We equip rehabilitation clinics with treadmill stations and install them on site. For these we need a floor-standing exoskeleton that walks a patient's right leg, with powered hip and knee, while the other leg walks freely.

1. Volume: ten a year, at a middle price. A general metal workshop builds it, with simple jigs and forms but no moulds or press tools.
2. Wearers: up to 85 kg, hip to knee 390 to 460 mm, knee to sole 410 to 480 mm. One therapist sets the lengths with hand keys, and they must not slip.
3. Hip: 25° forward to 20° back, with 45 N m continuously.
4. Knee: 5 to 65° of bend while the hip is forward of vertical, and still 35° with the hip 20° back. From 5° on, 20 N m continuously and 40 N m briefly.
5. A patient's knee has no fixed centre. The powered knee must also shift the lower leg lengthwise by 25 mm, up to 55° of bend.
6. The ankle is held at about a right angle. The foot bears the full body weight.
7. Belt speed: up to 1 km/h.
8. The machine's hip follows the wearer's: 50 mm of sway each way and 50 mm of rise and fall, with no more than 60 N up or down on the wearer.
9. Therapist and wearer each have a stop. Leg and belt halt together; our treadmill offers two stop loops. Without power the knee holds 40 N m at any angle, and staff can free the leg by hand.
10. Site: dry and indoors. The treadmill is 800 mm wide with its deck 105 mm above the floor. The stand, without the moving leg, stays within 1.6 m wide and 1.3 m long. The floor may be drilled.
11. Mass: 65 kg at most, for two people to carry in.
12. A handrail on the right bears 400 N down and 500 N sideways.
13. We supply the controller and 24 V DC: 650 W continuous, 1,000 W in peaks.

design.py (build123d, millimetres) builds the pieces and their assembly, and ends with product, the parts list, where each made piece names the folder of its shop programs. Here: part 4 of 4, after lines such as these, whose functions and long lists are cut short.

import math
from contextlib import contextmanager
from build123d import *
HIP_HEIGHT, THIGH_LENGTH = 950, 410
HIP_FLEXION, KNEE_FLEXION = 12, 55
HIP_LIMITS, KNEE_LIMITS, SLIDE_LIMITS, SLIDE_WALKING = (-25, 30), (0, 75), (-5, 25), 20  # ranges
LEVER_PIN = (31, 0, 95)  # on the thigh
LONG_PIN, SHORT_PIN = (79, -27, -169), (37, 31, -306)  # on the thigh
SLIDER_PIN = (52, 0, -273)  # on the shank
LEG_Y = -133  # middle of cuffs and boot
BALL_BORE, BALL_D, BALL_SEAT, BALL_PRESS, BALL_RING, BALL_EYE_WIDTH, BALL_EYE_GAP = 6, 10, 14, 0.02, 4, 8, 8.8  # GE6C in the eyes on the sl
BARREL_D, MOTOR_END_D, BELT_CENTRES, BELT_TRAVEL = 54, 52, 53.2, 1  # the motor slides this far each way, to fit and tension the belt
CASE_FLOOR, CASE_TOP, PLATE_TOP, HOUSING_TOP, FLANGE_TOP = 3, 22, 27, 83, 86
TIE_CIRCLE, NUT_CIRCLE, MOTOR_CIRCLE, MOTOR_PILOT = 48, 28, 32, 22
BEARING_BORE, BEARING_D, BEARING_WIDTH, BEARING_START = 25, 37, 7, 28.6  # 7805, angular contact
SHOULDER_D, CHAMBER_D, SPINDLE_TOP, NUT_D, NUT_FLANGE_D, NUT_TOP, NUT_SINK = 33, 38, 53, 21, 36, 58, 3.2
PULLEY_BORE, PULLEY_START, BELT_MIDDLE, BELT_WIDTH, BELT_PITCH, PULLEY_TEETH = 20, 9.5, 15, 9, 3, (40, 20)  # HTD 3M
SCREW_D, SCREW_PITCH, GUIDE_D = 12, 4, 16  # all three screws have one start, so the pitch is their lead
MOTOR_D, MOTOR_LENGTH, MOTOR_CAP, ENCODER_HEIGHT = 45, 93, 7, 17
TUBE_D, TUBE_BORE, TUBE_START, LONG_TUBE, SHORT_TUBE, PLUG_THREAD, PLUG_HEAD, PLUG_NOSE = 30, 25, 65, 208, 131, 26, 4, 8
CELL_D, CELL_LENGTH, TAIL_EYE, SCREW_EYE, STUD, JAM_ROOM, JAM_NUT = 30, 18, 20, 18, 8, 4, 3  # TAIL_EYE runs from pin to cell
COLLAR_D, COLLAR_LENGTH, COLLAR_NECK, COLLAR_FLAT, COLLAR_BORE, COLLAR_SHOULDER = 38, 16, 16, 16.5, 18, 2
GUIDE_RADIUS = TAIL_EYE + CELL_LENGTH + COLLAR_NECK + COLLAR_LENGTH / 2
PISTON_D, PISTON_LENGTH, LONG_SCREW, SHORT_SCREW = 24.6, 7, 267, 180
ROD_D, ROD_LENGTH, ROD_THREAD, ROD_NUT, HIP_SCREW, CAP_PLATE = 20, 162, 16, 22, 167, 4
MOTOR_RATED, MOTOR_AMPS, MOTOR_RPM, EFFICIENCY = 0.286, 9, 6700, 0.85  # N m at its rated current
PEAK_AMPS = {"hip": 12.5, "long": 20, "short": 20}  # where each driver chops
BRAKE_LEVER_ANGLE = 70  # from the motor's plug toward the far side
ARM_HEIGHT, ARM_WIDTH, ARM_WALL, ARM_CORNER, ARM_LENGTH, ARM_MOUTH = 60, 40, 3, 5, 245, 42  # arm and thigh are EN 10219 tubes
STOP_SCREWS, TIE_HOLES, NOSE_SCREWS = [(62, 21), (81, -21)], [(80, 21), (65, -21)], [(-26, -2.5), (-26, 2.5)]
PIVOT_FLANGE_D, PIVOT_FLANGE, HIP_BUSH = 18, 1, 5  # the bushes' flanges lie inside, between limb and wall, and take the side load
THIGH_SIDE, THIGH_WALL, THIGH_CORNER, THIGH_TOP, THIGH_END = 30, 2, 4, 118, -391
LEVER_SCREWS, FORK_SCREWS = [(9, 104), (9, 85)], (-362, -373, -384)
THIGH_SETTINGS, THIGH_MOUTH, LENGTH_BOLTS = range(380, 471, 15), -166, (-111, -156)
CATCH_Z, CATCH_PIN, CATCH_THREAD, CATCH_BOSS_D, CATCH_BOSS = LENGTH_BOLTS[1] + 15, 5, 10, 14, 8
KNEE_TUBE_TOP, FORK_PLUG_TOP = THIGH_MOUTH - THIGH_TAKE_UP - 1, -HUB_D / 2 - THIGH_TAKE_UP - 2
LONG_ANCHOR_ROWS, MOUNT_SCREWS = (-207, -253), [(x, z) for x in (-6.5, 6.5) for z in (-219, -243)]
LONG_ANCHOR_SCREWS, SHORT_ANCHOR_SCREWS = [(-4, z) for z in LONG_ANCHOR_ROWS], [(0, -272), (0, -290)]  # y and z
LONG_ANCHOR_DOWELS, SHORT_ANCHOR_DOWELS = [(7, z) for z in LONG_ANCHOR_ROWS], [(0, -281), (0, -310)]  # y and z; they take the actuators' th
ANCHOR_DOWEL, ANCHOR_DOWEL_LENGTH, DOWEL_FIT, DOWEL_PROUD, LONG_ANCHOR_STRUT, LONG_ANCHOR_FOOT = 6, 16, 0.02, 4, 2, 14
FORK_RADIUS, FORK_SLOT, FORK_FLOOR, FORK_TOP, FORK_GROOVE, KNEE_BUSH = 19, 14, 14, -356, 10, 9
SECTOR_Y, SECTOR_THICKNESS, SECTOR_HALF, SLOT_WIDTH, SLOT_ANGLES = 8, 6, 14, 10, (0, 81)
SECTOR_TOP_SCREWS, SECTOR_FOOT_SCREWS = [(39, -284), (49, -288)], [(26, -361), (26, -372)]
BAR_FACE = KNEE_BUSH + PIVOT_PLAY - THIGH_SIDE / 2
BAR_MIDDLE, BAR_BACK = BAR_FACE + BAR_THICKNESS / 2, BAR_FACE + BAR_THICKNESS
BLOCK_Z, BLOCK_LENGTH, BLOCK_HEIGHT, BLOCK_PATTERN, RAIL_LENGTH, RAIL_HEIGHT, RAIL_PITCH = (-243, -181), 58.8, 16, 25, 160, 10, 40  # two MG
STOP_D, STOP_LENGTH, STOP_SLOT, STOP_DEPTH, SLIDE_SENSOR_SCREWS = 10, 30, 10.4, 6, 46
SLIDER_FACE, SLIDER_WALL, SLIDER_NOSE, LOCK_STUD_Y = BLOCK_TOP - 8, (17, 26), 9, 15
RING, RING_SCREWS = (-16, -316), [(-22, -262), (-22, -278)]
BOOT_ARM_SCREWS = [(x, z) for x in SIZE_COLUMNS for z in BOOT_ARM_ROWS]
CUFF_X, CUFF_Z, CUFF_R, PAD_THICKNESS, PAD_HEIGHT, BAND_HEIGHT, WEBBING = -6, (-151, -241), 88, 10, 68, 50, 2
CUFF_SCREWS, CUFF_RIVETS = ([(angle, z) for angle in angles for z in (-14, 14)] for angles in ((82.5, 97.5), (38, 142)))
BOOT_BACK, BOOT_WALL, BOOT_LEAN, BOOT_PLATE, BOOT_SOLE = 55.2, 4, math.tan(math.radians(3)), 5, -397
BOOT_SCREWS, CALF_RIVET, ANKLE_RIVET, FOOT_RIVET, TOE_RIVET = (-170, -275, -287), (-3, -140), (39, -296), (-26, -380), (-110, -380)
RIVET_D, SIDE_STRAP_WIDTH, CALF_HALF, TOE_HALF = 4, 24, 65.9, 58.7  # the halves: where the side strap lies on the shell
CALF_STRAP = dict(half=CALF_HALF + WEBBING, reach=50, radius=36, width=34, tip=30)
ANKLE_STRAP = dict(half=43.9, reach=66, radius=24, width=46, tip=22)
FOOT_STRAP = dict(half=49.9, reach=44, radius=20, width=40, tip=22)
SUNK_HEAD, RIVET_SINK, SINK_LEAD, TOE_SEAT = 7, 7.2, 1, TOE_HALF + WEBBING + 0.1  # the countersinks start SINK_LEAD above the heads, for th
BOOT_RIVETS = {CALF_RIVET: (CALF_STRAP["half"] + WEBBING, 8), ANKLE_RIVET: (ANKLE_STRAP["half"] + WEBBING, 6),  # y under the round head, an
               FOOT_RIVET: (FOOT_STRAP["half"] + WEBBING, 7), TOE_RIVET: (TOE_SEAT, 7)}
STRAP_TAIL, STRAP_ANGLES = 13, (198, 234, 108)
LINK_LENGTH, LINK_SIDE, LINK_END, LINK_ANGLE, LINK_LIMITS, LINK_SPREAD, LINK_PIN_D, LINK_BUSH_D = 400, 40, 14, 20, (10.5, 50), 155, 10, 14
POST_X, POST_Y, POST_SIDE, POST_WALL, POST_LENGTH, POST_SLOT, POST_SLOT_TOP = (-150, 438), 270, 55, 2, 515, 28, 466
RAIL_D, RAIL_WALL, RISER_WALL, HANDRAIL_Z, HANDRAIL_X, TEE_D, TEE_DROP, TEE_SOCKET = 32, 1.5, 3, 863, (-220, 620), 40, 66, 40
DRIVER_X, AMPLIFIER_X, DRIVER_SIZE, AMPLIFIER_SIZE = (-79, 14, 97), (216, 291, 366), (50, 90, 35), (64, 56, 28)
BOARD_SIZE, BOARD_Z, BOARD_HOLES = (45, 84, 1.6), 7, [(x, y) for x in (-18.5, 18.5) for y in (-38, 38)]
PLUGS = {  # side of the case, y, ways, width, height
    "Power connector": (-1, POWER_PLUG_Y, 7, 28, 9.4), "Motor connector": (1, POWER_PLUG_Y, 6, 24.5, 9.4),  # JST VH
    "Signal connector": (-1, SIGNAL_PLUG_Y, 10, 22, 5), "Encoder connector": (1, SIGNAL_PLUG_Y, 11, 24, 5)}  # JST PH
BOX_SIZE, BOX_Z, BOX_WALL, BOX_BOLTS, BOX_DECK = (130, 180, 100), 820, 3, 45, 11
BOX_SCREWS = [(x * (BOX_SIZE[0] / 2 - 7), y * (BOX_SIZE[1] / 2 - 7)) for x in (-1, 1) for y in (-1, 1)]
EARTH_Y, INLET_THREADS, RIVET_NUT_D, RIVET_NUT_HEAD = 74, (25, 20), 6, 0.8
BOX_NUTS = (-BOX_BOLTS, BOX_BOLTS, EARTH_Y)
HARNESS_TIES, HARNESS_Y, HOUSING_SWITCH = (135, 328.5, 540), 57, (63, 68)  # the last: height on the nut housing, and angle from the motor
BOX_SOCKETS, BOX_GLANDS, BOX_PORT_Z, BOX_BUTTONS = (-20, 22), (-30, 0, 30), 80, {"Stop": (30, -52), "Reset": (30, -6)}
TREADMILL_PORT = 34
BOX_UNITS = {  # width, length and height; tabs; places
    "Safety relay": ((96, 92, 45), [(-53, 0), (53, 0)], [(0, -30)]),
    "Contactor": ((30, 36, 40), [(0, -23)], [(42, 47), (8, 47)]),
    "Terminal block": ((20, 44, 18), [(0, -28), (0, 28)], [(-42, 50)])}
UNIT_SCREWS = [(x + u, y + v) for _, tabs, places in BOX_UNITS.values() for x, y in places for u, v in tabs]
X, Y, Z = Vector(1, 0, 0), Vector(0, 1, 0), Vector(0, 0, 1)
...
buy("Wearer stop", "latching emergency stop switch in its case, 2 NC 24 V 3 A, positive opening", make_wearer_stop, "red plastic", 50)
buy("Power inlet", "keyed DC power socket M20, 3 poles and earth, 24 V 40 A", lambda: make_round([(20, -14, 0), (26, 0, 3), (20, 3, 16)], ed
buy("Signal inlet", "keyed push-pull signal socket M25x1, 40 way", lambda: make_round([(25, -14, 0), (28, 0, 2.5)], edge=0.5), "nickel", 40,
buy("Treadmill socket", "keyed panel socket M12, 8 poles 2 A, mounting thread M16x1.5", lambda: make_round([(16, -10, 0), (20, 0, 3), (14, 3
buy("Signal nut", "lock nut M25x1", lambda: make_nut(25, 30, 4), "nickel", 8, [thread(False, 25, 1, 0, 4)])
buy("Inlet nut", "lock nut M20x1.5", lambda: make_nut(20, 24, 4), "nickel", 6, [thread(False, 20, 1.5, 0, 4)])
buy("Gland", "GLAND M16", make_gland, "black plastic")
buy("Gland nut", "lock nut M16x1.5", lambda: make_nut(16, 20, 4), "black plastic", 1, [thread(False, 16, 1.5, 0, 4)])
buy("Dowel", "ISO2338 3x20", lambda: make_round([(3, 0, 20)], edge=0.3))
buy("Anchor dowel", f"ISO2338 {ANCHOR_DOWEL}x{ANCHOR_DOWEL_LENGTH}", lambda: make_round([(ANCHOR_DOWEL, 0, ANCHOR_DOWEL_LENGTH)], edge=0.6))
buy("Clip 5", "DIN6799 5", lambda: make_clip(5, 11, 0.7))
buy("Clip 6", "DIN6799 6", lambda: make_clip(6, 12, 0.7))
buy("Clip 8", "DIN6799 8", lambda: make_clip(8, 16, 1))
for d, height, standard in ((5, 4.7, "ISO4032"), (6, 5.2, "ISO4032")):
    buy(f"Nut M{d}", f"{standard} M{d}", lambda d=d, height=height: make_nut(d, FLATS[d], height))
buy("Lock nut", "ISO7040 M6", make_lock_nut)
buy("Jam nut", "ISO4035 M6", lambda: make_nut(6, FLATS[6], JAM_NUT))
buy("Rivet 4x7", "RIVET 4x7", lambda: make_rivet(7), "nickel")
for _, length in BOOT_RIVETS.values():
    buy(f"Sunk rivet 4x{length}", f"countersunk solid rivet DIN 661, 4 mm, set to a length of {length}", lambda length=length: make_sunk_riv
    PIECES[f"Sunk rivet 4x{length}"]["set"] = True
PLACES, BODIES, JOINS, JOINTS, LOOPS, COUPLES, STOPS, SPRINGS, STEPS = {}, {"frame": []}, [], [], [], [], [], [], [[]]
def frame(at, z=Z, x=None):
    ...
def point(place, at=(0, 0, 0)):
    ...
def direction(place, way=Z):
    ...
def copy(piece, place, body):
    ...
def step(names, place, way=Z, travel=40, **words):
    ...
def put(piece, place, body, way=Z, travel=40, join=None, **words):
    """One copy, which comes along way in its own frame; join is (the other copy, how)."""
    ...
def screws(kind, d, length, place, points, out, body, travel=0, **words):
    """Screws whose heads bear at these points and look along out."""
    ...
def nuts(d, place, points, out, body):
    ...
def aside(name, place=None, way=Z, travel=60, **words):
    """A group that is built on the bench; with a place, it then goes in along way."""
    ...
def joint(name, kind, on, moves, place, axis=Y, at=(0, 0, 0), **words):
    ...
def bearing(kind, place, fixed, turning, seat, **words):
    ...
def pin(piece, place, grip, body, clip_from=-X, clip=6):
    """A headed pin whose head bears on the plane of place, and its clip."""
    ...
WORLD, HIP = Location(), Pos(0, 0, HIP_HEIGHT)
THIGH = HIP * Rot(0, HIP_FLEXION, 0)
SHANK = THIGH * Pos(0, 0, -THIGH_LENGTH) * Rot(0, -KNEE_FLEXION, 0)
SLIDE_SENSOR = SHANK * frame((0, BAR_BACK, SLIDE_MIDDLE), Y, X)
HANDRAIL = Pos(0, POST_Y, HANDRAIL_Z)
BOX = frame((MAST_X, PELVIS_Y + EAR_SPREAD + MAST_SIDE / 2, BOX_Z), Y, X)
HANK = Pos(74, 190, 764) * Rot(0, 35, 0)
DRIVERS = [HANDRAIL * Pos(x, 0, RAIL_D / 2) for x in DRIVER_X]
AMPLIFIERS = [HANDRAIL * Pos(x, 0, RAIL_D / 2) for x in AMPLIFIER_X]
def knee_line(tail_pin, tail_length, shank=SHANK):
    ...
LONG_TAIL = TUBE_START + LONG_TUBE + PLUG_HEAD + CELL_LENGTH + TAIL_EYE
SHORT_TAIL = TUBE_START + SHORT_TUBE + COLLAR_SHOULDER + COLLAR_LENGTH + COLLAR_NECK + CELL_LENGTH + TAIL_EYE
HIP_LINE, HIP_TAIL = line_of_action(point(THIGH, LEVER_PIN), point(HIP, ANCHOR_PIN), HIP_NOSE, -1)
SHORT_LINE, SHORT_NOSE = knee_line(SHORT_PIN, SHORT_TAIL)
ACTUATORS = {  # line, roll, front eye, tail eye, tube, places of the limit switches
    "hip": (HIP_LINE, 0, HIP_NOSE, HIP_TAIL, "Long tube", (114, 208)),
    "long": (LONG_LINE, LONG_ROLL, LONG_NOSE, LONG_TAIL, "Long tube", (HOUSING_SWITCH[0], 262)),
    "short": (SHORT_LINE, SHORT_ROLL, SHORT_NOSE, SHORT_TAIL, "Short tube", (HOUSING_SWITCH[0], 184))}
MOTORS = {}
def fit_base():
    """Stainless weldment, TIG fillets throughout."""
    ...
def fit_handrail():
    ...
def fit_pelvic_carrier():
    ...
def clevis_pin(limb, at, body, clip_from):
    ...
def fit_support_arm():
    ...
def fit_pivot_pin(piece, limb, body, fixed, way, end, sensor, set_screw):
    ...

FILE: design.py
def fit_leg():
    half, knee = THIGH_SIDE / 2, THIGH * Pos(0, 0, -THIGH_LENGTH)
    with aside("thigh", THIGH, -X):
        tube, catch = put("Thigh tube", THIGH, "thigh"), THIGH * frame((-half, 0, CATCH_Z), -X)
        put("Catch boss", catch, "thigh", join=(tube, "weld"))
        put("Hip hub", THIGH * frame((0, 0, 0), Y, X), "thigh", -Z, join=(tube, "press"))
        put("Lever plug", THIGH, "thigh", Z, 45)
        put("Lever clevis", THIGH, "thigh", X)
        for s in (-1, 1):
            screws("Pan screw", 4, 12, THIGH, at_y(LEVER_SCREWS, s * (half + 3)), s * Y, "thigh")
        with aside("lower thigh", THIGH, -Z, FORK_PLUG_TOP - THIGH_MOUTH + 5):
            put("Knee tube", THIGH, "thigh")
            put("Fork plug", THIGH, "thigh", -Z, FORK_PLUG_TOP - THIGH_END + 5)
            for piece, kind, d, bolts, dowels in (("Long anchor", "Cap screw", 6, LONG_ANCHOR_SCREWS, LONG_ANCHOR_DOWELS),
                                                  ("Short anchor", "Button screw", 5, SHORT_ANCHOR_SCREWS, SHORT_ANCHOR_DOWELS)):
                with aside(piece.lower(), THIGH, X):
                    anchor = put(piece, THIGH, "thigh")
                    for at in dowels:
                        put("Anchor dowel", THIGH * frame((half - DOWEL_PROUD, *at), X), "thigh", -Z, 20, (anchor, "press"))
                screws(kind, d, 40, THIGH, [(-half, *at) for at in bolts], -X, "thigh")
            fork = put("Knee fork", THIGH, "thigh", -Z)
            screws("Button screw", 4, 40, THIGH, [(-FORK_RADIUS, 0, z) for z in FORK_SCREWS], -X, "thigh")
            put("Guide sector", THIGH, "thigh", X, 50)
            screws("Pan screw", 4, 12, THIGH, at_y(SECTOR_TOP_SCREWS, SECTOR_Y), -Y, "thigh")
            screws("Countersunk screw", 3, 10, THIGH, at_y(SECTOR_FOOT_SCREWS, SECTOR_Y + SECTOR_THICKNESS - 0.19), Y, "thigh")
            for out in (-Y, Y):
                # Each bush goes into the slot, and is drawn into its seat by a bolt; the bar runs between their flanges.
                put("Knee bush", knee * frame(out * (FORK_SLOT / 2 - PIVOT_FLANGE), out, X), "thigh", join=(fork, "press"), path=[-KNEE_BUSH * Z, -40 * X])
        put("Length catch", catch, "thigh")  # goes in after the plug, which its pin would stop
        # These bolts draw the tube's walls onto the plug. They are moved for each wearer, so they have lock nuts in place of threadlocker.
        screws("Cap screw", 6, 40, THIGH, [(-half, 0, z) for z in LENGTH_BOLTS], -X, "thigh")
        step([copy("Lock nut", THIGH * frame((half, 0, z), X, Y), "thigh") for z in LENGTH_BOLTS], THIGH, X, 12)
    fit_pivot_pin("Hip pin", THIGH, "thigh", "pelvis", -Z, HIP_PIN_END, HIP * frame((0, ARM_WIDTH / 2, 0), Y, Z), 5)
    with aside("shank", SHANK, -Z):
        put("Shank bar", SHANK, "shank")
        put("Guide rail", SHANK, "shank", -Y)
        screws("Cap screw", 3, 10, SHANK, [(0, BAR_FACE - RAIL_HEIGHT + 4.5, z) for z in RAIL_SCREWS], -Y, "shank")
        for z in BLOCK_Z[::-1]:
            put("Guide block", SHANK * Pos(0, 0, z), "slider", -Z, RAIL_LENGTH)
        put("Slide sensor", SLIDE_SENSOR, "shank")
        screws("Pan screw", 3, 10, SLIDE_SENSOR, [(0, s * SLIDE_SENSOR_SCREWS / 2, 3) for s in (-1, 1)], Z, "shank")
        with aside("slider", SHANK, X):
            slider = put("Slider", SHANK, "slider")
            put("Slide stop", SHANK * frame((STOP_TIP, BAR_MIDDLE, SLIDER_PIN[2]), X), "slider", -Z, join=(slider, "press"))
            put("Pin magnet", SHANK * frame((SLIDER_WALL[0], LOCK_STUD_Y, SLIDER_PIN[2]), X), "slider", -Z, join=(slider, "glue"))
        screws("Cap screw", 3, 8, SHANK, at_y(SLIDER_SCREWS, SLIDER_FACE + 3.5), -Y, "slider")
        put("Ring plate", SHANK, "slider", -Y)
        screws("Pan screw", 3, 10, SHANK, at_y(RING_SCREWS, SLIDER_FACE - 3), -Y, "slider")
        put("Boot arm", SHANK, "slider", -Y)
        screws("Cap screw", 5, 45, SHANK, at_y(BOOT_ARM_SCREWS, BOOT_ARM_NEAR), -Y, "slider")
        put("Boot plate", SHANK, "slider", -X, 20)
        screws("Countersunk screw", 4, 16, SHANK, [(BOOT_BACK + 0.22, y, z) for y, z in BOOT_ARM_BOLTS], -X, "slider")
    fit_pivot_pin("Knee pin", SHANK, "shank", "thigh", Z, KNEE_PIN_END, knee * frame((0, half, 0), Y, X), 6)
    joint("hip", "hinge", "pelvis", "thigh", THIGH, range=[angle - HIP_FLEXION for angle in HIP_LIMITS])
    # The knee turns through its whole range with the slide at 20 or more; with the slide at 0 the short actuator is shut at 65 degrees.
    joint("knee", "hinge", "thigh", "shank", SHANK, -Y, range=[angle - KNEE_FLEXION for angle in KNEE_LIMITS], after={"knee slide": SLIDE_WALKING})
    joint("knee slide", "slide", "shank", "slider", SHANK, -Z, (0, BAR_FACE - 7, BLOCK_Z[0]), range=list(SLIDE_LIMITS))
    STOPS.extend({"joint": "knee slide", "at": s, "between": ["Slide stop-1", "Shank bar-1"]} for s in SLIDE_LIMITS)


def fit_eye(piece, place, body, group):
    with aside(group, place, -Z, 14):
        put("Eye bush", place * frame((0, 0, 0), Y), body, join=(put(piece, place, body), "press"))


def fit_ball_eye(place, body, group):
    with aside(group, place, -Z, 14):
        part, middle = put("Ball eye", place, body), place * frame((0, 0, 0), Y)
        ring = copy("Joint ring", middle, body)
        step([ring, copy("Joint ball", middle, "slider")], middle, Z, 12)
        JOINS.append([ring, part, "press"])


def switch_place(name, z):
    """On the far side of the barrel; a knee screw that is fully out has its magnet inside the nut housing."""
    line, roll = ACTUATORS[name][:2]
    return line * Pos(0, 0, z) * Rot(0, 0, 180 * (name == "hip") if z > FLANGE_TOP else roll + HOUSING_SWITCH[1] - 90)


def fit_actuator(name):
    """At the knee the nut turns and the screw slides; at the hip the screw turns and the nut pushes a rod."""
    line, roll, nose, tail, tube_piece, switches = ACTUATORS[name]
    barrel, spindle, rotor, rod = (f"{name} {part}" for part in ("barrel", "spindle", "rotor", "rod"))
    case, hip = line * Rot(0, 0, roll), name == "hip"
    motor, tube_end = case * Pos(BELT_CENTRES, 0, 0), TUBE_START + (LONG_TUBE if tube_piece == "Long tube" else SHORT_TUBE)
    housing = put("Nut housing", case, barrel)
    inners = [bearing("Spindle", case * Pos(0, 0, BEARING_START + k * BEARING_WIDTH), barrel, spindle, housing, way=-Z, travel=20) for k in (1, 0)]
    shaft = put("Spindle", case, spindle, Z, 85)
    JOINS.extend([inner, shaft, "press"] for inner in inners)
    with aside(name + " motor", case, -Z):
        put("Motor plate", case, barrel)
        MOTORS[name] = [copy("Motor", motor, barrel), copy("Motor shaft", motor, rotor)]
        lever = copy("Brake lever", motor * Rot(0, 0, -BRAKE_LEVER_ANGLE if hip else BRAKE_LEVER_ANGLE), barrel)
        step([*MOTORS[name], copy("Motor end cap", motor, barrel), lever], motor)
        screws("Cap screw", 3, 10, motor, bolt_circle(MOTOR_CIRCLE, CASE_TOP), -Z, barrel)  # a key reaches them past the belt
        put("Encoder", motor, barrel)
        screws("Cap screw", 2.5, 16, motor, [(x, y, ENCODER_FOOT + ENCODER_HEIGHT - 4) for x, y in ENCODER_SCREWS], Z, barrel)
        small = put("Motor pulley", motor, rotor, -Z)
        screws("Set screw", 3, 5, motor, [(7.5, 0, 6.4)], X, rotor)
    large = put("Spindle pulley", case, spindle, -Z)
    put("Spindle nut", case, spindle, -Z)  # on threadlocker; the pulley's torque goes through its set screw
    screws("Set screw", 4, 6, case, [(-15.5, 0, BELT_MIDDLE)], -X, spindle)
    belt = put("Belt", case, barrel, in_place="wound")  # laid on slack; the motor is then drawn out with 60 N and its screws are tightened
    if hip:
        rod_foot = tail - TAIL_EYE - CELL_LENGTH - ROD_LENGTH
        with aside("hip screw", case, Z, 60):
            screw, nut = copy("Hip ball screw", case * Pos(0, 0, NUT_TOP), spindle), copy("Hip ball nut", line * Pos(0, 0, rod_foot - PISTON_LENGTH), rod)
            step([screw, nut], case)
            hub = put("Screw hub", case, spindle, -Z)
            put("Dowel", case * frame((-10, 0, 44), X), spindle, Z, 25, (hub, "press"))
    else:
        screw, nut = copy(name.title() + " ball screw", line * Pos(0, 0, SCREW_EYE - nose), rod), copy(name.title() + " ball nut", case, spindle)
        step([screw, nut], case, Z, nose + HOUSING_TOP)
    screws("Cap screw", 3, 10 if hip else 6, case, bolt_circle(NUT_CIRCLE, NUT_TOP if hip else NUT_TOP - NUT_SINK), Z, spindle, 230)
    with aside(name + " case", case, -Z, 25 if hip else nose + 20):
        shell = put("Belt case", case, barrel)
        if hip:
            with aside("hip cap", case, -Z, 15):
                put("Cap plate", case, barrel)
                screws("Cap screw", 6, 16, case, [(0, 0, 0)], Z, barrel)
                nuts(6, case, [(0, 0, -CAP_PLATE)], -Z, barrel)
        else:
            put("Screw bush", case, barrel, -Z, join=(shell, "glue"))  # retaining compound
    ties = bolt_circle(TIE_CIRCLE, 0)
    screws("Cap screw", 3, 35, case, ties[::2] if hip else ties, -Z, barrel)
    if hip:
        screws("Cap screw", 3, 40, case, bolt_circle(TIE_CIRCLE, -CAP_PLATE)[1::2], -Z, barrel)
    piston = line * Pos(0, 0, rod_foot - PISTON_LENGTH if hip else SCREW_EYE - nose + (LONG_SCREW if name == "long" else SHORT_SCREW))
    with aside(name + " piston", line, Z, 100 if hip else 12):
        ring = put("Rod piston" if hip else "Screw piston", piston, rod)
        put("Piston magnet" if hip else "Screw magnet", piston * Pos(0, 0, 0 if hip else PISTON_LENGTH - 2), rod, -Z if hip else Z, join=(ring, "glue"))
    if hip:
        put("Tip bush", line * Pos(0, 0, NUT_TOP + HIP_SCREW), spindle, Z, 12)
        put("Push rod", line * Pos(0, 0, rod_foot), rod, Z, 100)
    put("Tube flange", case, barrel, Z, 260)
    screws("Cap screw", 3, 10, case, bolt_circle(TIE_CIRCLE, FLANGE_TOP, 45), Z, barrel)
    tube = put(tube_piece, line * Pos(0, 0, TUBE_START), barrel, Z, 260)
    put({"hip": "Rod gland", "long": "Tail plug", "short": "Neck plug"}[name], line * Pos(0, 0, tube_end), barrel, Z, 50)
    if name == "short":
        collar = line * Pos(0, 0, tube_end + COLLAR_SHOULDER)
        put("Guide collar", collar, barrel)
        screws("Set screw", 5, 8, collar, [(0, COLLAR_BORE / 2 + 7.98, COLLAR_LENGTH / 2)], Y, barrel)
    for z in switches:  # each is slid until it trips 2 before the actuator or its joint meets metal, and bonded there
        on_tube = z > FLANGE_TOP
        put("Limit switch" if on_tube else "Housing switch", switch_place(name, z), barrel, Y, 15 if on_tube else 3, (tube if on_tube else housing, "glue"))
    put("Load cell", line * Pos(0, 0, tail - TAIL_EYE - CELL_LENGTH), rod if hip else barrel, Z, 12)
    put("Jam nut", line * Pos(0, 0, tail - TAIL_EYE + JAM_ROOM - JAM_NUT), rod if hip else barrel, Z, 14)
    fit_eye("Tail eye", line * Pos(0, 0, tail) * Rot(0, 180, 0), rod if hip else barrel, name + " tail eye")
    if hip:
        fit_eye("Screw eye", line * Pos(0, 0, -nose), barrel, "hip front eye")
    else:
        fit_ball_eye(line * Pos(0, 0, -nose), rod, name + " front eye")
    root, tip = (rod, barrel) if hip else (barrel, rod)
    joint(name + " swing", "hinge", "pelvis" if hip else "thigh", root, line, at=(0, 0, tail))
    joint(name + " stroke", "slide", root, tip, line, -Z, (0, 0, tube_end if hip else 0))
    joint(spindle, "hinge", barrel, spindle, case, Z, (0, 0, BEARING_START + BEARING_WIDTH))
    joint(rotor, "hinge", barrel, rotor, motor, Z, (0, 0, PLATE_TOP + 6))
    LOOPS.append({"between": [tip, "thigh" if hip else "slider"], "at": point(line, (0, 0, -nose)), "axis": Y})
    COUPLES.append({"follows": spindle, "drive": name + " stroke", "ratio": (-360 if hip else 360) / SCREW_PITCH, "between": [screw, nut] if hip else [nut, screw], "unit": True})
    COUPLES.append({"follows": rotor, "drive": spindle, "between": [small, large], "belt": belt})


def fit_drives():
    clevis_pin(THIGH, LEVER_PIN, "thigh", Y)
    for name, at in (("short", SHORT_PIN), ("long", LONG_PIN)):
        swing = {"at": point(THIGH, at), "axis": -Y, "angle": 10}  # the tail eye goes in first, then the front eye swings down beside the slider
        with aside(name + " actuator", WORLD, turn=swing, path=[direction(THIGH, 22 * X), direction(ACTUATORS[name][0], 140 * X)]):
            fit_actuator(name)
        clevis_pin(THIGH, at, "thigh", X)
    x, _, z = SLIDER_PIN
    pin("Slider pin", SHANK * frame((x, LONG_PIN[1] - BALL_EYE_GAP / 2, z), -Y, X), SLIDER_PIN_GRIP, "slider", X, 5)
    screws("Stud", 5, 30, SHANK, [(x + BALL_BORE / 2 + 29.99, LOCK_STUD_Y, z)], X, "slider")
    nuts(5, SHANK, [(x + SLIDER_NOSE, LOCK_STUD_Y, z)], X, "slider")
    roller = SHORT_LINE * frame((0, -COLLAR_FLAT, SHORT_TAIL - GUIDE_RADIUS), -Y)
    put("Guide roller", roller, "short barrel", Z, 12)
    screws("Pan screw", 5, 12, roller, [(0, 0, SECTOR_THICKNESS + 1)], Z, "short barrel")


def fit_cuffs():
    with aside("cuffs", THIGH, -Y):
        put("Cuff mount", THIGH, "thigh")
        screws("Pan screw", 3, 6, THIGH, at_y(CLEAT_SCREWS, -THIGH_SIDE / 2 - 8), -Y, "thigh")
        for z, way in zip(CUFF_Z, (Z, -Z)):
            cuff = THIGH * Pos(CUFF_X, LEG_Y, z)
            carrier = put("Cuff carrier", cuff, "thigh", -Y)
            for angle, height in CUFF_SCREWS:
                at, out = round_cuff(CUFF_R + WEBBING - 0.08, angle, height)
                screws("Button screw", 4, 16, cuff, [at], -out, "thigh")
            band = put("Cuff band", cuff, "thigh", path=[-4 * Y, 60 * way])
            for angle, height in CUFF_RIVETS:
                JOINS.append([put("Rivet 4x7", cuff * frame(*round_cuff(CUFF_SEAT, angle, height)), "thigh", Z, 14, (band, "stake")), carrier, "stake"])
            put("Cuff flap", cuff, "thigh", -Y, join=(band, "sew"))  # sewn on one side of the opening, hook-and-loop on the other
            put("Cuff pad", cuff, "thigh", way, 70, (band, "glue"))
    screws("Cap screw", 5, 45, THIGH, at_y(MOUNT_SCREWS, THIGH_SIDE / 2), Y, "thigh")


def fit_boot():
    boot = SHANK * Pos(0, LEG_Y, 0)
    with aside("boot", SHANK, -X, 30):
        shell = put("Boot shell", boot * Location(BOOT_PLANE), "slider")
        put("Sole patch", boot * Pos(-156, 0, BOOT_SOLE + BOOT_WALL + 0.1), "slider", join=(shell, "weld"))
        stirrup = put("Stirrup", boot, "slider", Z - X, 120)
        screws("Countersunk screw", 4, 10, boot, [head - 0.22 * SOLE_PLANE.z_dir for head in SOLE_HEADS], SOLE_PLANE.z_dir, "slider")
        put("Sole tread", boot, "slider", -Z, join=(shell, "sew"))  # stitched round its edge like a shoe's sole, for no glue holds on the shell
        for s in (-1, 1):
            top, toe = (Vector(x, s * half, z) for (x, z), half in ((CALF_RIVET, CALF_HALF), (TOE_RIVET, TOE_HALF)))
            strap = boot * frame(top, (toe - top).cross(s * Y).cross(toe - top), toe - top)
            side = put("Side strap", strap, "slider")
            put("Strap tab", strap * Pos(0, 0, WEBBING), "slider", join=(side, "sew"))
            JOINS.append([put(f"Sunk rivet 4x{BOOT_RIVETS[TOE_RIVET][1]}", boot * frame((toe.X, s * TOE_SEAT, toe.Z), s * Y), "slider", Z, 14, (shell, "stake")), side, "stake"])
        for piece, sizes, at, angle in zip(("Calf strap", "Ankle strap", "Foot strap"), (CALF_STRAP, ANKLE_STRAP, FOOT_STRAP), (CALF_RIVET, ANKLE_RIVET, FOOT_RIVET), STRAP_ANGLES):
            arch, (seat, length) = boot * Pos(at[0], 0, at[1]) * Rot(0, -angle, 0), BOOT_RIVETS[at]
            # The far half is sewn shut round its bar; the near half is drawn tight round the other and holds by its hook-and-loop end.
            with aside(piece.lower(), arch, X - Z / 4, 2 * STRAP_TAIL):
                buckle = put("Ladder buckle", arch * frame((sizes["reach"] + WEBBING, 0, 0), X, Z), "slider")
                far = put(piece, arch, "slider", join=(buckle, "sew"), in_place="threaded")
                near = put(piece, arch * Rot(180, 0, 0), "slider", in_place="threaded")
            for s, half in ((-1, near), (1, far)):
                rivet = put(f"Sunk rivet 4x{length}", arch * frame((0, s * seat, 0), s * Y), "slider", Z, 14, (half, "stake"))
                JOINS.append([rivet, shell, "stake"])
            if piece == "Ankle strap":
                put("Ankle buckle", arch * frame((28, -sizes["half"] - WEBBING, -11), -Y, X), "slider", join=(near, "sew"))
    # The boot comes off by these three bolts, which bares the boot arm's screws for setting the shank's length.
    screws("Hex bolt", 4, 16, boot, [(BOOT_BACK + BOOT_PLATE, 0, z) for z in BOOT_SCREWS], X, "slider")
    put("Boot liner", boot, "slider", join=(stirrup, "glue"), in_place="threaded")  # passed under the straps

def fit_electrics():
    for k, case in enumerate(DRIVERS):
        with aside(f"driver {k + 1}", case):
            board = put("Driver board", case * Pos(0, 0, BOARD_Z), "frame")
            for piece, (side, y, *_) in PLUGS.items():
                put(piece, case * frame((0, y, BOARD_TOP), Z, side * X), "frame", join=(board, "solder"))
            put("Driver base", case, "frame", -Z)
            cover = put("Driver cover", case, "frame")
            screws("Tapping screw", 2.9, 13, case, [(x, y, 2.6) for x, y in BOARD_HOLES], -Z, "frame")
        JOINS.append([put("Driver tie", case * Pos(15.5, 0, -RAIL_D / 2), "frame", join=(cover, "tie"), in_place="tied"), "Handrail-1", "tie"])
    for case in AMPLIFIERS:
        box = put("Amplifier", case, "frame")
        JOINS.append([put("Amplifier tie", case * Pos(-24, 0, -RAIL_D / 2), "frame", join=(box, "tie"), in_place="tied"), "Handrail-1", "tie"])
    for x in HARNESS_TIES:
        put("Harness tie", HANDRAIL * Pos(x, 0, 0), "frame", join=("Handrail-1", "tie"), in_place="tied")
    put("Hank tie", HANK, "frame", in_place="tied")
    upper, lower = (Vector(x, 0, z) for x, z in TIE_HOLES)
    put("Arm tie", HIP * frame((upper + lower) / 2, (upper - lower).cross(Y), upper - lower), "pelvis", join=("Support arm-1", "tie"), in_place="threaded")
    width, length, top = BOX_SIZE
    for y in BOX_NUTS:
        put("Rivet nut", BOX * Pos(0, y, 0), "frame", Z, 12, ("Mast-1", "crimp"))
    put("Junction box", BOX, "frame")
    screws("Pan screw", 4, 12, BOX, [(0, s * BOX_BOLTS, BOX_WALL) for s in (-1, 1)], Z, "frame")
    screws("Pan screw", 4, 10, BOX, [(0, EARTH_Y, RIVET_NUT_HEAD)], Z, "frame")
    for piece, (_, _, places) in BOX_UNITS.items():
        for at in places:
            put(piece, BOX * Pos(*at, BOX_DECK), "frame", Z, top)
    screws("Tapping screw", 2.9, 9.5, BOX, [(x, y, BOX_DECK + 3) for x, y in UNIT_SCREWS], Z, "frame")
    ports = [(piece, nut, frame((x, length / 2, BOX_PORT_Z), Y, X)) for piece, nut, x in zip(("Signal inlet", "Power inlet"), ("Signal nut", "Inlet nut"), BOX_SOCKETS)]
    ports.append(("Treadmill socket", "Gland nut", frame((width / 2, TREADMILL_PORT, BOX_PORT_Z), X, Y)))
    for piece, nut, port in ports + [("Gland", "Gland nut", frame((-width / 2, y, BOX_PORT_Z), -X, Y)) for y in BOX_GLANDS]:
        put(piece, BOX * port, "frame", Z, 16)
        put(nut, BOX * port * Pos(0, 0, -BOX_WALL - 4), "frame", -Z, 12)
    with aside("junction lid", BOX, Z, 50):
        put("Junction lid", BOX * Pos(0, 0, top), "frame")
        for kind, at in BOX_BUTTONS.items():
            put(kind + " button", BOX * Pos(*at, top + BOX_WALL), "frame")
            put(kind + " contacts", BOX * Pos(*at, top), "frame", -Z)
    screws("Tapping screw", 2.9, 13, BOX, [(x, y, top + BOX_WALL) for x, y in BOX_SCREWS], Z, "frame")


fit_base()
fit_handrail()
fit_pelvic_carrier()
fit_support_arm()
fit_leg()
fit_drives()
fit_cuffs()
fit_boot()
fit_electrics()


# ================================================================ cables
def via(body, at, way=None, place=WORLD):
    return [body, point(place, at), way and direction(place, Vector(way).normalized())]


def cable(d, finish, *stations):
    """Where a station gives no direction, the cable takes the mean of the two runs beside it."""
    run = lambda k: (stations[k + 1][1] - stations[k][1]).normalized()
    through = [[body, at, way or (run(k - 1) + run(k)).normalized()] for k, (body, at, way) in enumerate(stations)]
    CABLES.append({"d": d, "finish": finish, "through": through})


def driver_plug(driver, piece):
    """The mouth of a driver's plug; its cable runs toward +x on both sides."""
    side, y, *_, high = PLUGS[piece]
    return via("frame", (side * 32, y, BOARD_TOP + high / 2), X, DRIVERS[driver])


def backward(stations):
    return [[body, at, way and -way] for body, at, way in stations[::-1]]


def from_box(gland, lane, lanes, d, start):
    """From start in the junction box, through a gland, and up to the back of the handrail."""
    y, z = polar(4.8 - d / 2 if lane < lanes else 0, 360 * lane / lanes, (BOX_GLANDS[gland], BOX_PORT_Z))
    wall, rail = -BOX_SIZE[0] / 2, (POST_Y + HARNESS_Y + 5 * (gland - 1), HANDRAIL_Z - 12 + (d + 0.2) * lane)
    return [*start, via("frame", (wall + 8, y, z), -X, BOX), via("frame", (wall - 25, y, z), -X, BOX),
            via("frame", (660 + 5 * lane, 170, 812 - 14 * gland), Y), via("frame", (HANDRAIL_X[1] - 30, *rail), -X)], rail


CABLES, BLACK, RED, GREY = [], "black rubber", "#b3202a plastic", "#b9b2b0 plastic"
INLET_Y, RELAY_TOP = BOX_SIZE[1] / 2 - 14, BOX_DECK + BOX_UNITS["Safety relay"][0][2]


def signal_inlet(lane):
    x, z = polar(8, 36 * lane, (BOX_SOCKETS[0], BOX_PORT_Z))
    return via("frame", (x, INLET_Y, z), -Y, BOX)


def in_box(lane):
    return [signal_inlet(lane + 3), via("frame", (-22 + 3.2 * lane, 6, BOX_PORT_Z + 6), -Y, BOX)]


def box_wire(d, finish, *stations):
    cable(d, finish, *(via("frame", at, way, BOX) for at, way in stations))


# Inside the junction box. The drives' supply: inlet, both contactors in series, fuse block; its return; earth.
box_wire(3, RED, ((26, INLET_Y, BOX_PORT_Z + 4), -Y), ((42, 50, 51), -Z))
box_wire(3, RED, ((38, 36, 51), Z), ((25, 36, 62), -X), ((12, 36, 51), -Z))
box_wire(3, RED, ((-7, 50, 22), -X), ((-32, 50, 22), -X))
box_wire(3, BLACK, ((17, INLET_Y, BOX_PORT_Z - 1), -Y), ((-6, 62, 60), None), ((-16, 64, 36), -Z), ((-32, 64, 24), -X))
box_wire(3, "#7a9a2a plastic", ((22, INLET_Y, BOX_PORT_Z - 6), -Y), ((20, 66, 62), -Z), ((12, 72, 40), None), ((0, EARTH_Y, RIVET_NUT_HEAD + 3.1), -Z))
# The safety relay: control supply, stop channels, reset, coil and mirror contact of each contactor, armed and logic rails, the treadmill's
# two stop loops, and word to the controller.
box_wire(2, RED, ((20, INLET_Y, BOX_PORT_Z + 6), -Y), ((4, 30, BOX_PORT_Z + 6), None), ((2, 6, RELAY_TOP), -Z))
box_wire(3, BLACK, ((15, -62, RELAY_TOP + 12), -X), ((2, -62, RELAY_TOP), -Z))
box_wire(2, BLACK, ((15, -14, RELAY_TOP + 12), -X), ((2, -14, RELAY_TOP), -Z))
for x, _ in BOX_UNITS["Contactor"][2]:
    box_wire(3, BLACK, ((x - 8, 16, 24), Y), ((x - 8, 29, 24), Y))
box_wire(3, RED, ((-36, 16, 22), Y), ((-36, 28, 22), Y))
box_wire(4, GREY, ((BOX_SIZE[0] / 2 - 10, TREADMILL_PORT, BOX_PORT_Z), -X), ((22, 28, BOX_PORT_Z - 4), None), ((9, 12, RELAY_TOP), -Z))
cable(3, GREY, signal_inlet(9), via("frame", (-12, 30, RELAY_TOP + 15), None, BOX), via("frame", (-12, 6, RELAY_TOP), -Z, BOX))

for k, x in enumerate(DRIVER_X):
    run, rail = from_box(1, k, 3, 4, [via("frame", (-36, 36 + 6 * k, 29), Z, BOX), via("frame", (-34, 20, RELAY_TOP + 12 + 4.2 * k), -Y, BOX)])
    cable(4, RED, *run, via("frame", (x - 5, *rail), -X), via("frame", (x - 40, POST_Y + 46, 896)), via("frame", (x - 47, POST_Y, 901), -Y), driver_plug(k, "Power connector"))
    run, rail = from_box(2, k, 3, 4, [signal_inlet(k)])
    cable(4, GREY, *run, via("frame", (x - 25, *rail), -X), via("frame", (x - 48, POST_Y + 38, 880), (0, -3, 2)), driver_plug(k, "Signal connector"))
for k, x in enumerate(AMPLIFIER_X):
    run, rail = from_box(0, k, 6, 3, in_box(k))
    cable(3, BLACK, *run, via("frame", (x + 22, *rail), -X), via("frame", (x + 4, POST_Y + 58, 882)), via("frame", (0, AMPLIFIER_SIZE[1] / 2 + 6, 14), -Y, AMPLIFIERS[k] * Pos(-12, 0, 0)))


def through_arm_tie(lane):
    return via("pelvis", (sum(x for x, _ in TIE_HOLES) / 2 + 1.4 * lane, ARM_WIDTH / 2 + 6, 4 * lane), X, HIP)


def under_driver(x, z):
    """Wedged between the handrail and a driver's tie, which takes the pull off the plug."""
    return [via("frame", (x + along, -18, z), X, HANDRAIL) for along in (8, 24)]


def from_arm(lane, *last):
    """The loop between the support arm and the handrail, which takes up sway and height."""
    return [via("pelvis", (112 + 4 * lane, 62, 6 + 4 * lane), Y, HIP), via("frame", (-12 + 6 * lane, 150, 972 + 4 * lane), Y), *last]


SENSORS = [  # where each lead starts, and its way to the tie on the arm; the bows behind the cuffs pay out for the longest thigh
    [via("pelvis", (11, ARM_WIDTH / 2 + 7, 0), X, HIP), through_arm_tie(0)],
    [via("thigh", (0, THIGH_SIDE / 2 + 7, 11 - THIGH_LENGTH), Z, THIGH), via("thigh", (-26, 26, -330), Z, THIGH), via("thigh", (-20, 104, -220), Z, THIGH),
     via("thigh", (-14, 28, -130), None, THIGH), via("thigh", (-30, 50, -50), None, THIGH), via("pelvis", (10, 56, 4), X, HIP), through_arm_tie(1)],
    [via("shank", (-8, BAR_BACK + 5, SLIDE_MIDDLE + 10), -X, SHANK), via("shank", (-16, BAR_BACK + 5, SLIDE_MIDDLE + 34), Z, SHANK), via("shank", (0, BAR_BACK + 3, -150), Z, SHANK),
     via("shank", (14, 22, -66), None, SHANK), via("shank", (30, 36, -20), Z, SHANK), via("thigh", (-4, 38, -368), None, THIGH), via("thigh", (-42, 32, -300), Z, THIGH),
     via("thigh", (-32, 110, -215), Z, THIGH), via("thigh", (-20, 32, -130), None, THIGH), via("thigh", (-36, 54, -46), None, THIGH), via("pelvis", (8, 60, 9), X, HIP), through_arm_tie(2)],
    [via("pelvis", (142, ARM_WIDTH / 2 + 16, 14), -X, HIP)]]
for k, start in enumerate(SENSORS):  # hip angle, knee angle, knee slide; the wearer's stop, which is in series with the box's
    run, rail = from_box(0, k + 3, 6, 3, [via("frame", (-36 + 8 * k, -36, RELAY_TOP), Z, BOX) if k < 3 else via("frame", (15, -42, BOX_PORT_Z), -X, BOX)])
    cable(3, BLACK, *start, *from_arm(k), via("frame", (148 + 6 * k, POST_Y - 6, 918)), via("frame", (158 + 5 * k, POST_Y + 44, 884)), via("frame", (205, *rail), X), *backward(run))


def hank():
    """Spare lead that hangs below the drivers: a turn and a half through a tie."""
    strand = lambda k, way: via("frame", (*polar(2.6, 120 * k), 0), way, HANK)
    return [strand(0, Z), via("frame", (20, 2, 40), Z, HANK), via("frame", (2, 2, 58), -X, HANK), via("frame", (-16, 3, 40), -Z, HANK), strand(1, -Z),
            via("frame", (13, 7, -32), -Z, HANK), via("frame", (0, 0, -46), -X, HANK), via("frame", (-13, -7, -32), Z, HANK), strand(2, Z), via("frame", (-6, -8, 44), Z, HANK)]


# The leads hang in deep loops: each reaches the far corners of hip, knee, sway and height with a tenth or more to spare.
for name, (line, roll, _, tail, _, switches) in ACTUATORS.items():
    barrel, motor, far = name + " barrel", line * Rot(0, 0, roll) * Pos(BELT_CENTRES, 0, 0), -1 if name == "hip" else 1
    driver = ("short", "long", "hip").index(name)
    x, amplifier = DRIVER_X[driver], AMPLIFIERS[("long", "short", "hip").index(name)]
    power, signal, force = {
        "hip": ([via(barrel, (240, 8, 1082)), via(barrel, (232, 36, 1030)), via("pelvis", (218, 110, 930)), via("frame", (140, 176, 734)), via("frame", (88, 228, 848))],
                [via(barrel, (206, 34, 1045)), via("pelvis", (186, 90, 950)), via("frame", (156, 156, 738)), via("frame", (88, 224, 862))],
                [via("hip rod", (392, 30, 1080), Y), via("pelvis", (388, 110, 1010)), via("frame", (382, 165, 842), Y), via("frame", (378, 228, 948))]),
        "long": ([via(barrel, (136, -30, 674)), via("thigh", (112, 10, 712)), via("thigh", (100, 56, 716), (-1, 4, -2)), via("frame", (70, 110, 600)), via("frame", (52, 170, 566), Y),
                  via("frame", (56, 222, 650)), via("frame", (4, 230, 800)), via("frame", (6, 238, 846))],
                 [via(barrel, (104, 12, 612)), via("thigh", (78, 70, 590)), via("frame", (62, 130, 528)), via("frame", (48, 196, 540)), via("frame", (34, 234, 660)),
                  via("frame", (-4, 224, 810)), via("frame", (2, 232, 856))],
                 [via(barrel, (97, -14, 765)), via("thigh", (86, 56, 780)), via("thigh", (46, 88, 846)), via("pelvis", (30, 44, -30), Z, HIP), through_arm_tie(-1)]),
        "short": ([via(barrel, (62, 74, 596)), via("thigh", (12, 92, 580)), via("frame", (0, 130, 514), Y), via("frame", (30, 176, 610)), via("frame", (52, 190, 716)), *hank(),
                   via("frame", (30, 206, 826), -X), via("frame", (-76, 214, 822), -X), via("frame", (-90, 240, 852))],
                  [via(barrel, (44, 92, 560)), via("thigh", (30, 120, 496)), via("frame", (22, 170, 468), Y), via("frame", (22, 214, 570)), via("frame", (6, 222, 700)),
                   via("frame", (-88, 222, 810)), via("frame", (-90, 232, 856))],
                  [via(barrel, (34, 66, 646)), via("thigh", (46, 156, 712)), via("thigh", (30, 112, 840)), via("pelvis", (24, 50, -34), Z, HIP), through_arm_tie(-2)])}[name]
    cable(4, BLACK if name == "long" else RED, via(barrel, (19, 0, ENCODER_FOOT + 14), Z, motor), *power,
          *under_driver(x, -3.2), via("frame", (x + 46, -22, 13), Z, HANDRAIL), *backward([driver_plug(driver, "Motor connector")]))
    cable(3, GREY if name == "hip" else RED, via(barrel, (-12, 15 * far, ENCODER_FOOT + 8), Y * far, motor), *signal,
          *under_driver(x, 0.8), via("frame", (x + 42, -17, 12), (1, 0.4, 2), HANDRAIL), via("frame", (x + 45, 3, 25), Y, HANDRAIL), *backward([driver_plug(driver, "Encoder connector")]))
    hang = [] if name == "hip" else from_arm(-1 - (name == "short"), via("frame", (-16, -34, 66), None, amplifier))
    cable(3, BLACK, via("hip rod" if name == "hip" else barrel, (26, 0, tail - TAIL_EYE - CELL_LENGTH + 8), X, line), *force, *hang,
          via("frame", (10, -16, AMPLIFIER_SIZE[2] + 14), -Z, amplifier))
    for z in switches:  # the switches' leads join the encoder's cable at its plug
        way, radius = 1 if z < ENCODER_FOOT else -1, (TUBE_D if z > FLANGE_TOP else BARREL_D) / 2
        cable(1.5, BLACK, via(barrel, (0, radius + 2.5, 9 * way), Z * way, switch_place(name, z)), via(barrel, (14, far * 34, (z + 9 * way + ENCODER_FOOT + 8) / 2 + 6 * way), None, line),
              via(barrel, (-16, 15 * far, ENCODER_FOOT + 12), -Y * far, motor))


def copies(piece):
    shape = SHAPES[piece]()
    return [place * shape for place in PLACES[piece]]


def lever_arm(line, pivot):
    return abs((point(line) - point(pivot)).cross(direction(line)).Y) / 1000


def rating(joint_name, actuator, per_newton, speed, **words):
    """Motor torque through belt and screw gives the push; per_newton is what a newton of it does at the joint."""
    push = PULLEY_TEETH[0] / PULLEY_TEETH[1] * 2000 * math.pi / SCREW_PITCH * EFFICIENCY
    rated = MOTOR_RATED * push * per_newton
    return {"joint": joint_name, "by": MOTORS[actuator], "rated": round(rated), "peak": round(rated * PEAK_AMPS[actuator] / MOTOR_AMPS), "speed": speed, "brake": True, **words}


# The knee actuators push against each other, in one ratio to turn the shank and in another to slide the boot.
STRAIGHT_SHANK = SHANK * Rot(0, KNEE_FLEXION, 0)
STRAIGHT_LINES = [knee_line(at, tail, STRAIGHT_SHANK)[0] for at, tail in ((LONG_PIN, LONG_TAIL), (SHORT_PIN, SHORT_TAIL))]
LONG_ARM, SHORT_ARM = (lever_arm(line, STRAIGHT_SHANK) for line in STRAIGHT_LINES)
LONG_SHARE, SHORT_SHARE = (direction(line).dot(direction(STRAIGHT_SHANK)) for line in STRAIGHT_LINES)

# One stride on a flat deck. The hip rides on the boot in stance and on the wearer's other leg in swing.
DECK_HEIGHT = 105
STRIDE = [  # hip, knee, slide, hip pin above the deck, sway, seconds
    (24, 45, 5, 838, -15, 0.2), (21, 18, 14, 822, -10, 0.5),  # swing
    (15, 6, 20, 809, 0, 0.3), (7, 7, 20, 827, 12, 0.3), (0, 6, 16, 845, 22, 0.3), (-10, 8, 10, 854, 15, 0.5), (-8, 20, 6, 857, 10, 0.25),  # heel strike, stance
    (-4, 35, 3, 848, 6, 0.3), (HIP_FLEXION, KNEE_FLEXION, 0, HIP_HEIGHT - DECK_HEIGHT, 0, 0.35)]  # toe off, swing


def gait_move(hip, knee, slide, above_deck, sway, seconds):
    link = math.degrees(math.asin(math.sin(math.radians(LINK_ANGLE)) + (DECK_HEIGHT + above_deck - HIP_HEIGHT) / LINK_LENGTH))
    return {"move": {"hip": hip - HIP_FLEXION, "knee": knee - KNEE_FLEXION, "knee slide": slide, "height": round(link - LINK_ANGLE, 1), "sway": sway},
            "seconds": seconds, "steady": True}


if __name__ == "__main__":
    assembly = Compound(children=[
        *copies("Cross beam"),  # Cross beam
        *copies("Foot boss"),  # Foot boss
        *copies("Far base beam"),  # Far base beam
        *copies("Base tube"),  # Base tube
        *copies("Post socket"),  # Post socket
        *copies("Socket gusset"),  # Socket gusset
        *copies("Near base beam"),  # Near base beam
        *copies("Mast"),  # Mast
        *copies("Mast tie"),  # Mast tie
        *copies("Top tie"),  # Top tie
        *copies("Tube cap"),  # Tube cap
        *copies("Anchor foot"),  # Anchor foot
        *copies("Anchor foot sole"),  # Anchor foot sole
        *copies("Set screw M12x12"),  # Set screw M12x12
        *copies("Levelling foot"),  # Levelling foot
        *copies("Foot sole"),  # Foot sole
        *copies("Post"),  # Post
        *copies("Slide block"),  # Slide block
        *copies("Post cap"),  # Post cap
        *copies("Cap screw M6x10"),  # Cap screw M6x10
        *copies("Riser"),  # Riser
        *copies("Cap screw M6x60"),  # Cap screw M6x60
        *copies("Nut M6"),  # Nut M6
        *copies("Post plug"),  # Post plug
        *copies("Hex bolt M6x70"),  # Hex bolt M6x70
        *copies("Stud M6x30"),  # Stud M6x30
        *copies("Rail tee"),  # Rail tee
        *copies("Set screw M4x5"),  # Set screw M4x5
        *copies("Handrail"),  # Handrail
        *copies("Rail cap"),  # Rail cap
        *copies("Set screw M6x8"),  # Set screw M6x8
        *copies("Link bracket"),  # Link bracket
        *copies("Button screw M6x60"),  # Button screw M6x60
        *copies("Mast sleeve"),  # Mast sleeve
        *copies("Lift link"),  # Lift link
        *copies("Link bush"),  # Link bush
        *copies("Link pin"),  # Link pin
        *copies("Clip 8"),  # Clip 8
        *copies("Back plate"),  # Back plate
        *copies("Button screw M6x25"),  # Button screw M6x25
        *copies("Button screw M6x10"),  # Button screw M6x10
        *copies("Carriage"),  # Carriage
        *copies("Carriage plate"),  # Carriage plate
        *copies("Bearing sleeve"),  # Bearing sleeve
        *copies("Button screw M5x16"),  # Button screw M5x16
        *copies("Linear bushing"),  # Linear bushing
        *copies("Cap screw M4x12"),  # Cap screw M4x12
        *copies("Guide shaft"),  # Guide shaft
        *copies("Shaft ear"),  # Shaft ear
        *copies("Set screw M5x8"),  # Set screw M5x8
        *copies("Sway buffer"),  # Sway buffer
        *copies("Sway spring"),  # Sway spring
        *copies("Cap screw M6x20"),  # Cap screw M6x20
        *copies("Gas spring rod"),  # Gas spring rod
        *copies("Gas spring"),  # Gas spring
        *copies("Spring spacer"),  # Spring spacer
        *copies("Arm core"),  # Arm core
        *copies("Hip anchor"),  # Hip anchor
        *copies("Cap screw M6x65"),  # Cap screw M6x65
        *copies("Beam foot"),  # Beam foot
        *copies("Cap screw M6x45"),  # Cap screw M6x45
        *copies("Lateral beam"),  # Lateral beam
        *copies("Button screw M5x20"),  # Button screw M5x20
        *copies("Support arm"),  # Support arm
        *copies("Hip stop"),  # Hip stop
        *copies("Cap screw M6x12"),  # Cap screw M6x12
        *copies("Pan screw M4x12"),  # Pan screw M4x12
        *copies("Hip bush"),  # Hip bush
        *copies("Pan screw M2x3"),  # Pan screw M2x3
        *copies("Wearer stop"),  # Wearer stop
        *copies("Pan screw M3x6"),  # Pan screw M3x6
        *copies("Nut housing"),  # Nut housing
        *copies("Spindle bearing inner"),  # Spindle bearing inner
        *copies("Spindle bearing outer"),  # Spindle bearing outer
        *copies("Spindle"),  # Spindle
        *copies("Motor plate"),  # Motor plate
        *copies("Motor"),  # Motor
        *copies("Motor shaft"),  # Motor shaft
        *copies("Brake lever"),  # Brake lever
        *copies("Motor end cap"),  # Motor end cap
        *copies("Cap screw M3x10"),  # Cap screw M3x10
        *copies("Encoder"),  # Encoder
        *copies("Cap screw M2.5x16"),  # Cap screw M2.5x16
        *copies("Motor pulley"),  # Motor pulley
        *copies("Set screw M3x5"),  # Set screw M3x5
        *copies("Spindle pulley"),  # Spindle pulley
        *copies("Spindle nut"),  # Spindle nut
        *copies("Set screw M4x6"),  # Set screw M4x6
        *copies("Belt"),  # Belt
        *copies("Hip ball screw"),  # Hip ball screw
        *copies("Hip ball nut"),  # Hip ball nut
        *copies("Screw hub"),  # Screw hub
        *copies("Dowel"),  # Dowel
        *copies("Belt case"),  # Belt case
        *copies("Cap plate"),  # Cap plate
        *copies("Cap screw M6x16"),  # Cap screw M6x16
        *copies("Cap screw M3x35"),  # Cap screw M3x35
        *copies("Cap screw M3x40"),  # Cap screw M3x40
        *copies("Rod piston"),  # Rod piston
        *copies("Piston magnet"),  # Piston magnet
        *copies("Tip bush"),  # Tip bush
        *copies("Push rod"),  # Push rod
        *copies("Tube flange"),  # Tube flange
        *copies("Long tube"),  # Long tube
        *copies("Rod gland"),  # Rod gland
        *copies("Limit switch"),  # Limit switch
        *copies("Load cell"),  # Load cell
        *copies("Jam nut"),  # Jam nut
        *copies("Tail eye"),  # Tail eye
        *copies("Eye bush"),  # Eye bush
        *copies("Screw eye"),  # Screw eye
        *copies("Clevis pin"),  # Clevis pin
        *copies("Clip 6"),  # Clip 6
        *copies("Beam saddle"),  # Beam saddle
        *copies("Cap screw M6x30"),  # Cap screw M6x30
        *copies("Set screw M5x6"),  # Set screw M5x6
        *copies("Thigh tube"),  # Thigh tube
        *copies("Catch boss"),  # Catch boss
        *copies("Hip hub"),  # Hip hub
        *copies("Lever plug"),  # Lever plug
        *copies("Lever clevis"),  # Lever clevis
        *copies("Knee tube"),  # Knee tube
        *copies("Fork plug"),  # Fork plug
        *copies("Long anchor"),  # Long anchor
        *copies("Anchor dowel"),  # Anchor dowel
        *copies("Cap screw M6x40"),  # Cap screw M6x40
        *copies("Lock nut"),  # Lock nut
        *copies("Button screw M5x40"),  # Button screw M5x40
        *copies("Short anchor"),  # Short anchor
        *copies("Knee fork"),  # Knee fork
        *copies("Button screw M4x40"),  # Button screw M4x40
        *copies("Guide sector"),  # Guide sector
        *copies("Countersunk screw M3x10"),  # Countersunk screw M3x10
        *copies("Knee bush"),  # Knee bush
        *copies("Length catch"),  # Length catch
        *copies("Hip pin"),  # Hip pin
        *copies("Pin magnet"),  # Pin magnet
        *copies("Angle sensor"),  # Angle sensor
        *copies("Shank bar"),  # Shank bar
        *copies("Guide rail"),  # Guide rail
        *copies("Guide block"),  # Guide block
        *copies("Slide sensor"),  # Slide sensor
        *copies("Pan screw M3x10"),  # Pan screw M3x10
        *copies("Slider"),  # Slider
        *copies("Slide stop"),  # Slide stop
        *copies("Cap screw M3x8"),  # Cap screw M3x8
        *copies("Ring plate"),  # Ring plate
        *copies("Boot arm"),  # Boot arm
        *copies("Cap screw M5x45"),  # Cap screw M5x45
        *copies("Boot plate"),  # Boot plate
        *copies("Countersunk screw M4x16"),  # Countersunk screw M4x16
        *copies("Knee pin"),  # Knee pin
        *copies("Short ball screw"),  # Short ball screw
        *copies("Short ball nut"),  # Short ball nut
        *copies("Cap screw M3x6"),  # Cap screw M3x6
        *copies("Screw bush"),  # Screw bush
        *copies("Screw piston"),  # Screw piston
        *copies("Screw magnet"),  # Screw magnet
        *copies("Short tube"),  # Short tube
        *copies("Neck plug"),  # Neck plug
        *copies("Guide collar"),  # Guide collar
        *copies("Housing switch"),  # Housing switch
        *copies("Ball eye"),  # Ball eye
        *copies("Joint ring"),  # Joint ring
        *copies("Joint ball"),  # Joint ball
        *copies("Long ball screw"),  # Long ball screw
        *copies("Long ball nut"),  # Long ball nut
        *copies("Tail plug"),  # Tail plug
        *copies("Slider pin"),  # Slider pin
        *copies("Clip 5"),  # Clip 5
        *copies("Stud M5x30"),  # Stud M5x30
        *copies("Nut M5"),  # Nut M5
        *copies("Guide roller"),  # Guide roller
        *copies("Pan screw M5x12"),  # Pan screw M5x12
        *copies("Cuff mount"),  # Cuff mount
        *copies("Cuff carrier"),  # Cuff carrier
        *copies("Button screw M4x16"),  # Button screw M4x16
        *copies("Cuff band"),  # Cuff band
        *copies("Rivet 4x7"),  # Rivet 4x7
        *copies("Cuff flap"),  # Cuff flap
        *copies("Cuff pad"),  # Cuff pad
        *copies("Boot shell"),  # Boot shell
        *copies("Sole patch"),  # Sole patch
        *copies("Stirrup"),  # Stirrup
        *copies("Countersunk screw M4x10"),  # Countersunk screw M4x10
        *copies("Sole tread"),  # Sole tread
        *copies("Side strap"),  # Side strap
        *copies("Strap tab"),  # Strap tab
        *copies("Sunk rivet 4x7"),  # Sunk rivet 4x7
        *copies("Ladder buckle"),  # Ladder buckle
        *copies("Calf strap"),  # Calf strap
        *copies("Sunk rivet 4x8"),  # Sunk rivet 4x8
        *copies("Ankle strap"),  # Ankle strap
        *copies("Sunk rivet 4x6"),  # Sunk rivet 4x6
        *copies("Ankle buckle"),  # Ankle buckle
        *copies("Foot strap"),  # Foot strap
        *copies("Hex bolt M4x16"),  # Hex bolt M4x16
        *copies("Boot liner"),  # Boot liner
        *copies("Driver board"),  # Driver board
        *copies("Power connector"),  # Power connector
        *copies("Motor connector"),  # Motor connector
        *copies("Signal connector"),  # Signal connector
        *copies("Encoder connector"),  # Encoder connector
        *copies("Driver base"),  # Driver base
        *copies("Driver cover"),  # Driver cover
        *copies("Tapping screw 2.9x13"),  # Tapping screw 2.9x13
        *copies("Driver tie"),  # Driver tie
        *copies("Amplifier"),  # Amplifier
        *copies("Amplifier tie"),  # Amplifier tie

        *copies("Harness tie"),  # Harness tie
        *copies("Hank tie"),  # Hank tie
        *copies("Arm tie"),  # Arm tie
        *copies("Rivet nut"),  # Rivet nut
        *copies("Junction box"),  # Junction box
        *copies("Pan screw M4x10"),  # Pan screw M4x10
        *copies("Safety relay"),  # Safety relay
        *copies("Contactor"),  # Contactor
        *copies("Terminal block"),  # Terminal block
        *copies("Tapping screw 2.9x9.5"),  # Tapping screw 2.9x9.5
        *copies("Signal inlet"),  # Signal inlet
        *copies("Signal nut"),  # Signal nut
        *copies("Power inlet"),  # Power inlet
        *copies("Inlet nut"),  # Inlet nut
        *copies("Treadmill socket"),  # Treadmill socket
        *copies("Gland nut"),  # Gland nut
        *copies("Gland"),  # Gland
        *copies("Junction lid"),  # Junction lid
        *copies("Stop button"),  # Stop button
        *copies("Stop contacts"),  # Stop contacts
        *copies("Reset button"),  # Reset button
        *copies("Reset contacts"),  # Reset contacts
    ])
    product = {
        "name": "Lower limb rehabilitation exoskeleton", "yearly": 10, "pieces": {name: PIECES[name] for name in PLACES},
        "bodies": BODIES, "joins": JOINS, "joints": JOINTS, "loops": LOOPS, "couples": COUPLES, "stops": STOPS, "springs": SPRINGS, "order": STEPS[0],
        # The supply (24 V, 1000 W, isolated, with a 27 V shunt regulator for what the motors give back) and the controller stand on the bench;
        # their cables end at the two inlets of the junction box. The frame is earthed by a screw of its own in that box.
        # 24 V drives, 27 A rated, and the controller keeps the sum under 40 A: power inlet, two contactors in series, a slow 15 A fuse and a pair
        #   of 1.5 mm2 for each driver. The hip's driver chops at 12.5 A, those of the knee at 20 A, which they draw only to reverse the swing.
        # 24 V control, 1.5 A: its own pole of the inlet (fused 3 A at the supply), for the safety relay, the logic rail and the armed rail.
        # Stop circuit: two channels through the button on the box, the wearer's stop on the arm and, by the socket on the box, the treadmill's
        #   own stop, to the safety relay. Three of its contacts feed the two contactor coils and the armed rail, two lie in the treadmill's
        #   two stop loops, and the sixth tells the controller. So any stop, a lost supply or a pulled plug halts belt and leg together.
        #   It closes only when the reset button is pressed and let go, with all stops out and both contactors' mirror contacts shut.
        # Overtravel: the relay reads both outputs of the hip, knee and slide sensors. It opens when they disagree, within 3 degrees of the straight
        #   knee, 2 mm or 2 degrees before any other border of the ranges, and when a border is neared faster than the brakes could stop.
        # 24 V armed, 0.8 A: the only supply of the three brakes, and a condition of every gate driver. A stop therefore closes the brakes and opens
        #   the bridges, whatever the controller sends and whatever the motors generate. Staff then flip the red lever on each motor, and move
        #   the leg by hand, for the screws run backward. At arming, the controller tries each brake, and so finds a lever that was left open.
        # 24 V logic, 0.3 A, never switched: 12 V and 5 V regulators on each driver, for gates, encoder and limit switches; positions outlive a stop.
        # 24 V, 0.15 A: from the controller through the signal inlet, for the three amplifiers. 5 V, 0.06 A: likewise, by the relay's terminals, for the sensors.
        # Short, long and hip motor with their brakes: bridge and brake switch of driver 1, 2 and 3, by one cable from its motor plug.
        # Encoders and limit switches: by one cable to the encoder plug of the same driver, and on by its grey cable to the controller.
        #   An open limit switch blocks its own direction on the driver.
        # Long, short and hip load cell: black lead to amplifier 1, 2 and 3, and on to the signal inlet.
        # Hip angle, knee angle and knee slide sensor: black leads through the tie on the arm to the safety relay, and on by its grey lead to the
        #   signal inlet. There is no fan.
        # Each pair or bundle of wires is drawn as one round cable
        "cables": CABLES,
        # The ratings follow the levers. The hip is rated as drawn, and gives 50 to 75 N m. Knee and slide are rated straight, their weakest pose.
        # The knee gives 31 N m rated and 68 peak at 15 degrees, where it takes the wearer's weight, and 68 and 150 as drawn; its brakes hold 47 N m or more.
        # The screws run at 223 mm/s; each speed is the least over its joint's range.
        # A swing from 5 to 60 degrees of knee and back takes 1.2 s, which suits a belt of up to 1.2 km/h.
        # Both knee motors work on both knee joints; each joint lists one of them
        "drives": [rating("hip", "hip", lever_arm(HIP_LINE, HIP), 125),
                   rating("knee", "long", LONG_ARM - SHORT_ARM * LONG_SHARE / SHORT_SHARE, 60, **{"with": "knee slide"}),
                   rating("knee slide", "short", SHORT_SHARE - LONG_SHARE * SHORT_ARM / LONG_ARM, 210, **{"with": "knee"})],
        "tools": [{"on": "Boot shell-1", "at": point(SHANK, (0, LEG_Y, -330)), "payload_kg": 5}],  # shank and foot of an 85 kg wearer
        "carries": [{"on": ["Cuff carrier-1", "Cuff carrier-2"], "newtons": 90},  # the wearer's thigh
                    {"on": ["Handrail-1"], "newtons": 400}],  # half the wearer's weight
        "tolerances": {"together": [["Knee tube", "Long anchor"], ["Knee tube", "Short anchor"]]},  # dowel holes, reamed with the anchors screwed on
        "show": [gait_move(*pose) for pose in STRIDE * 2],
        "spec": {"grams": 53000, "volts": 24, "watts": 650},
    }
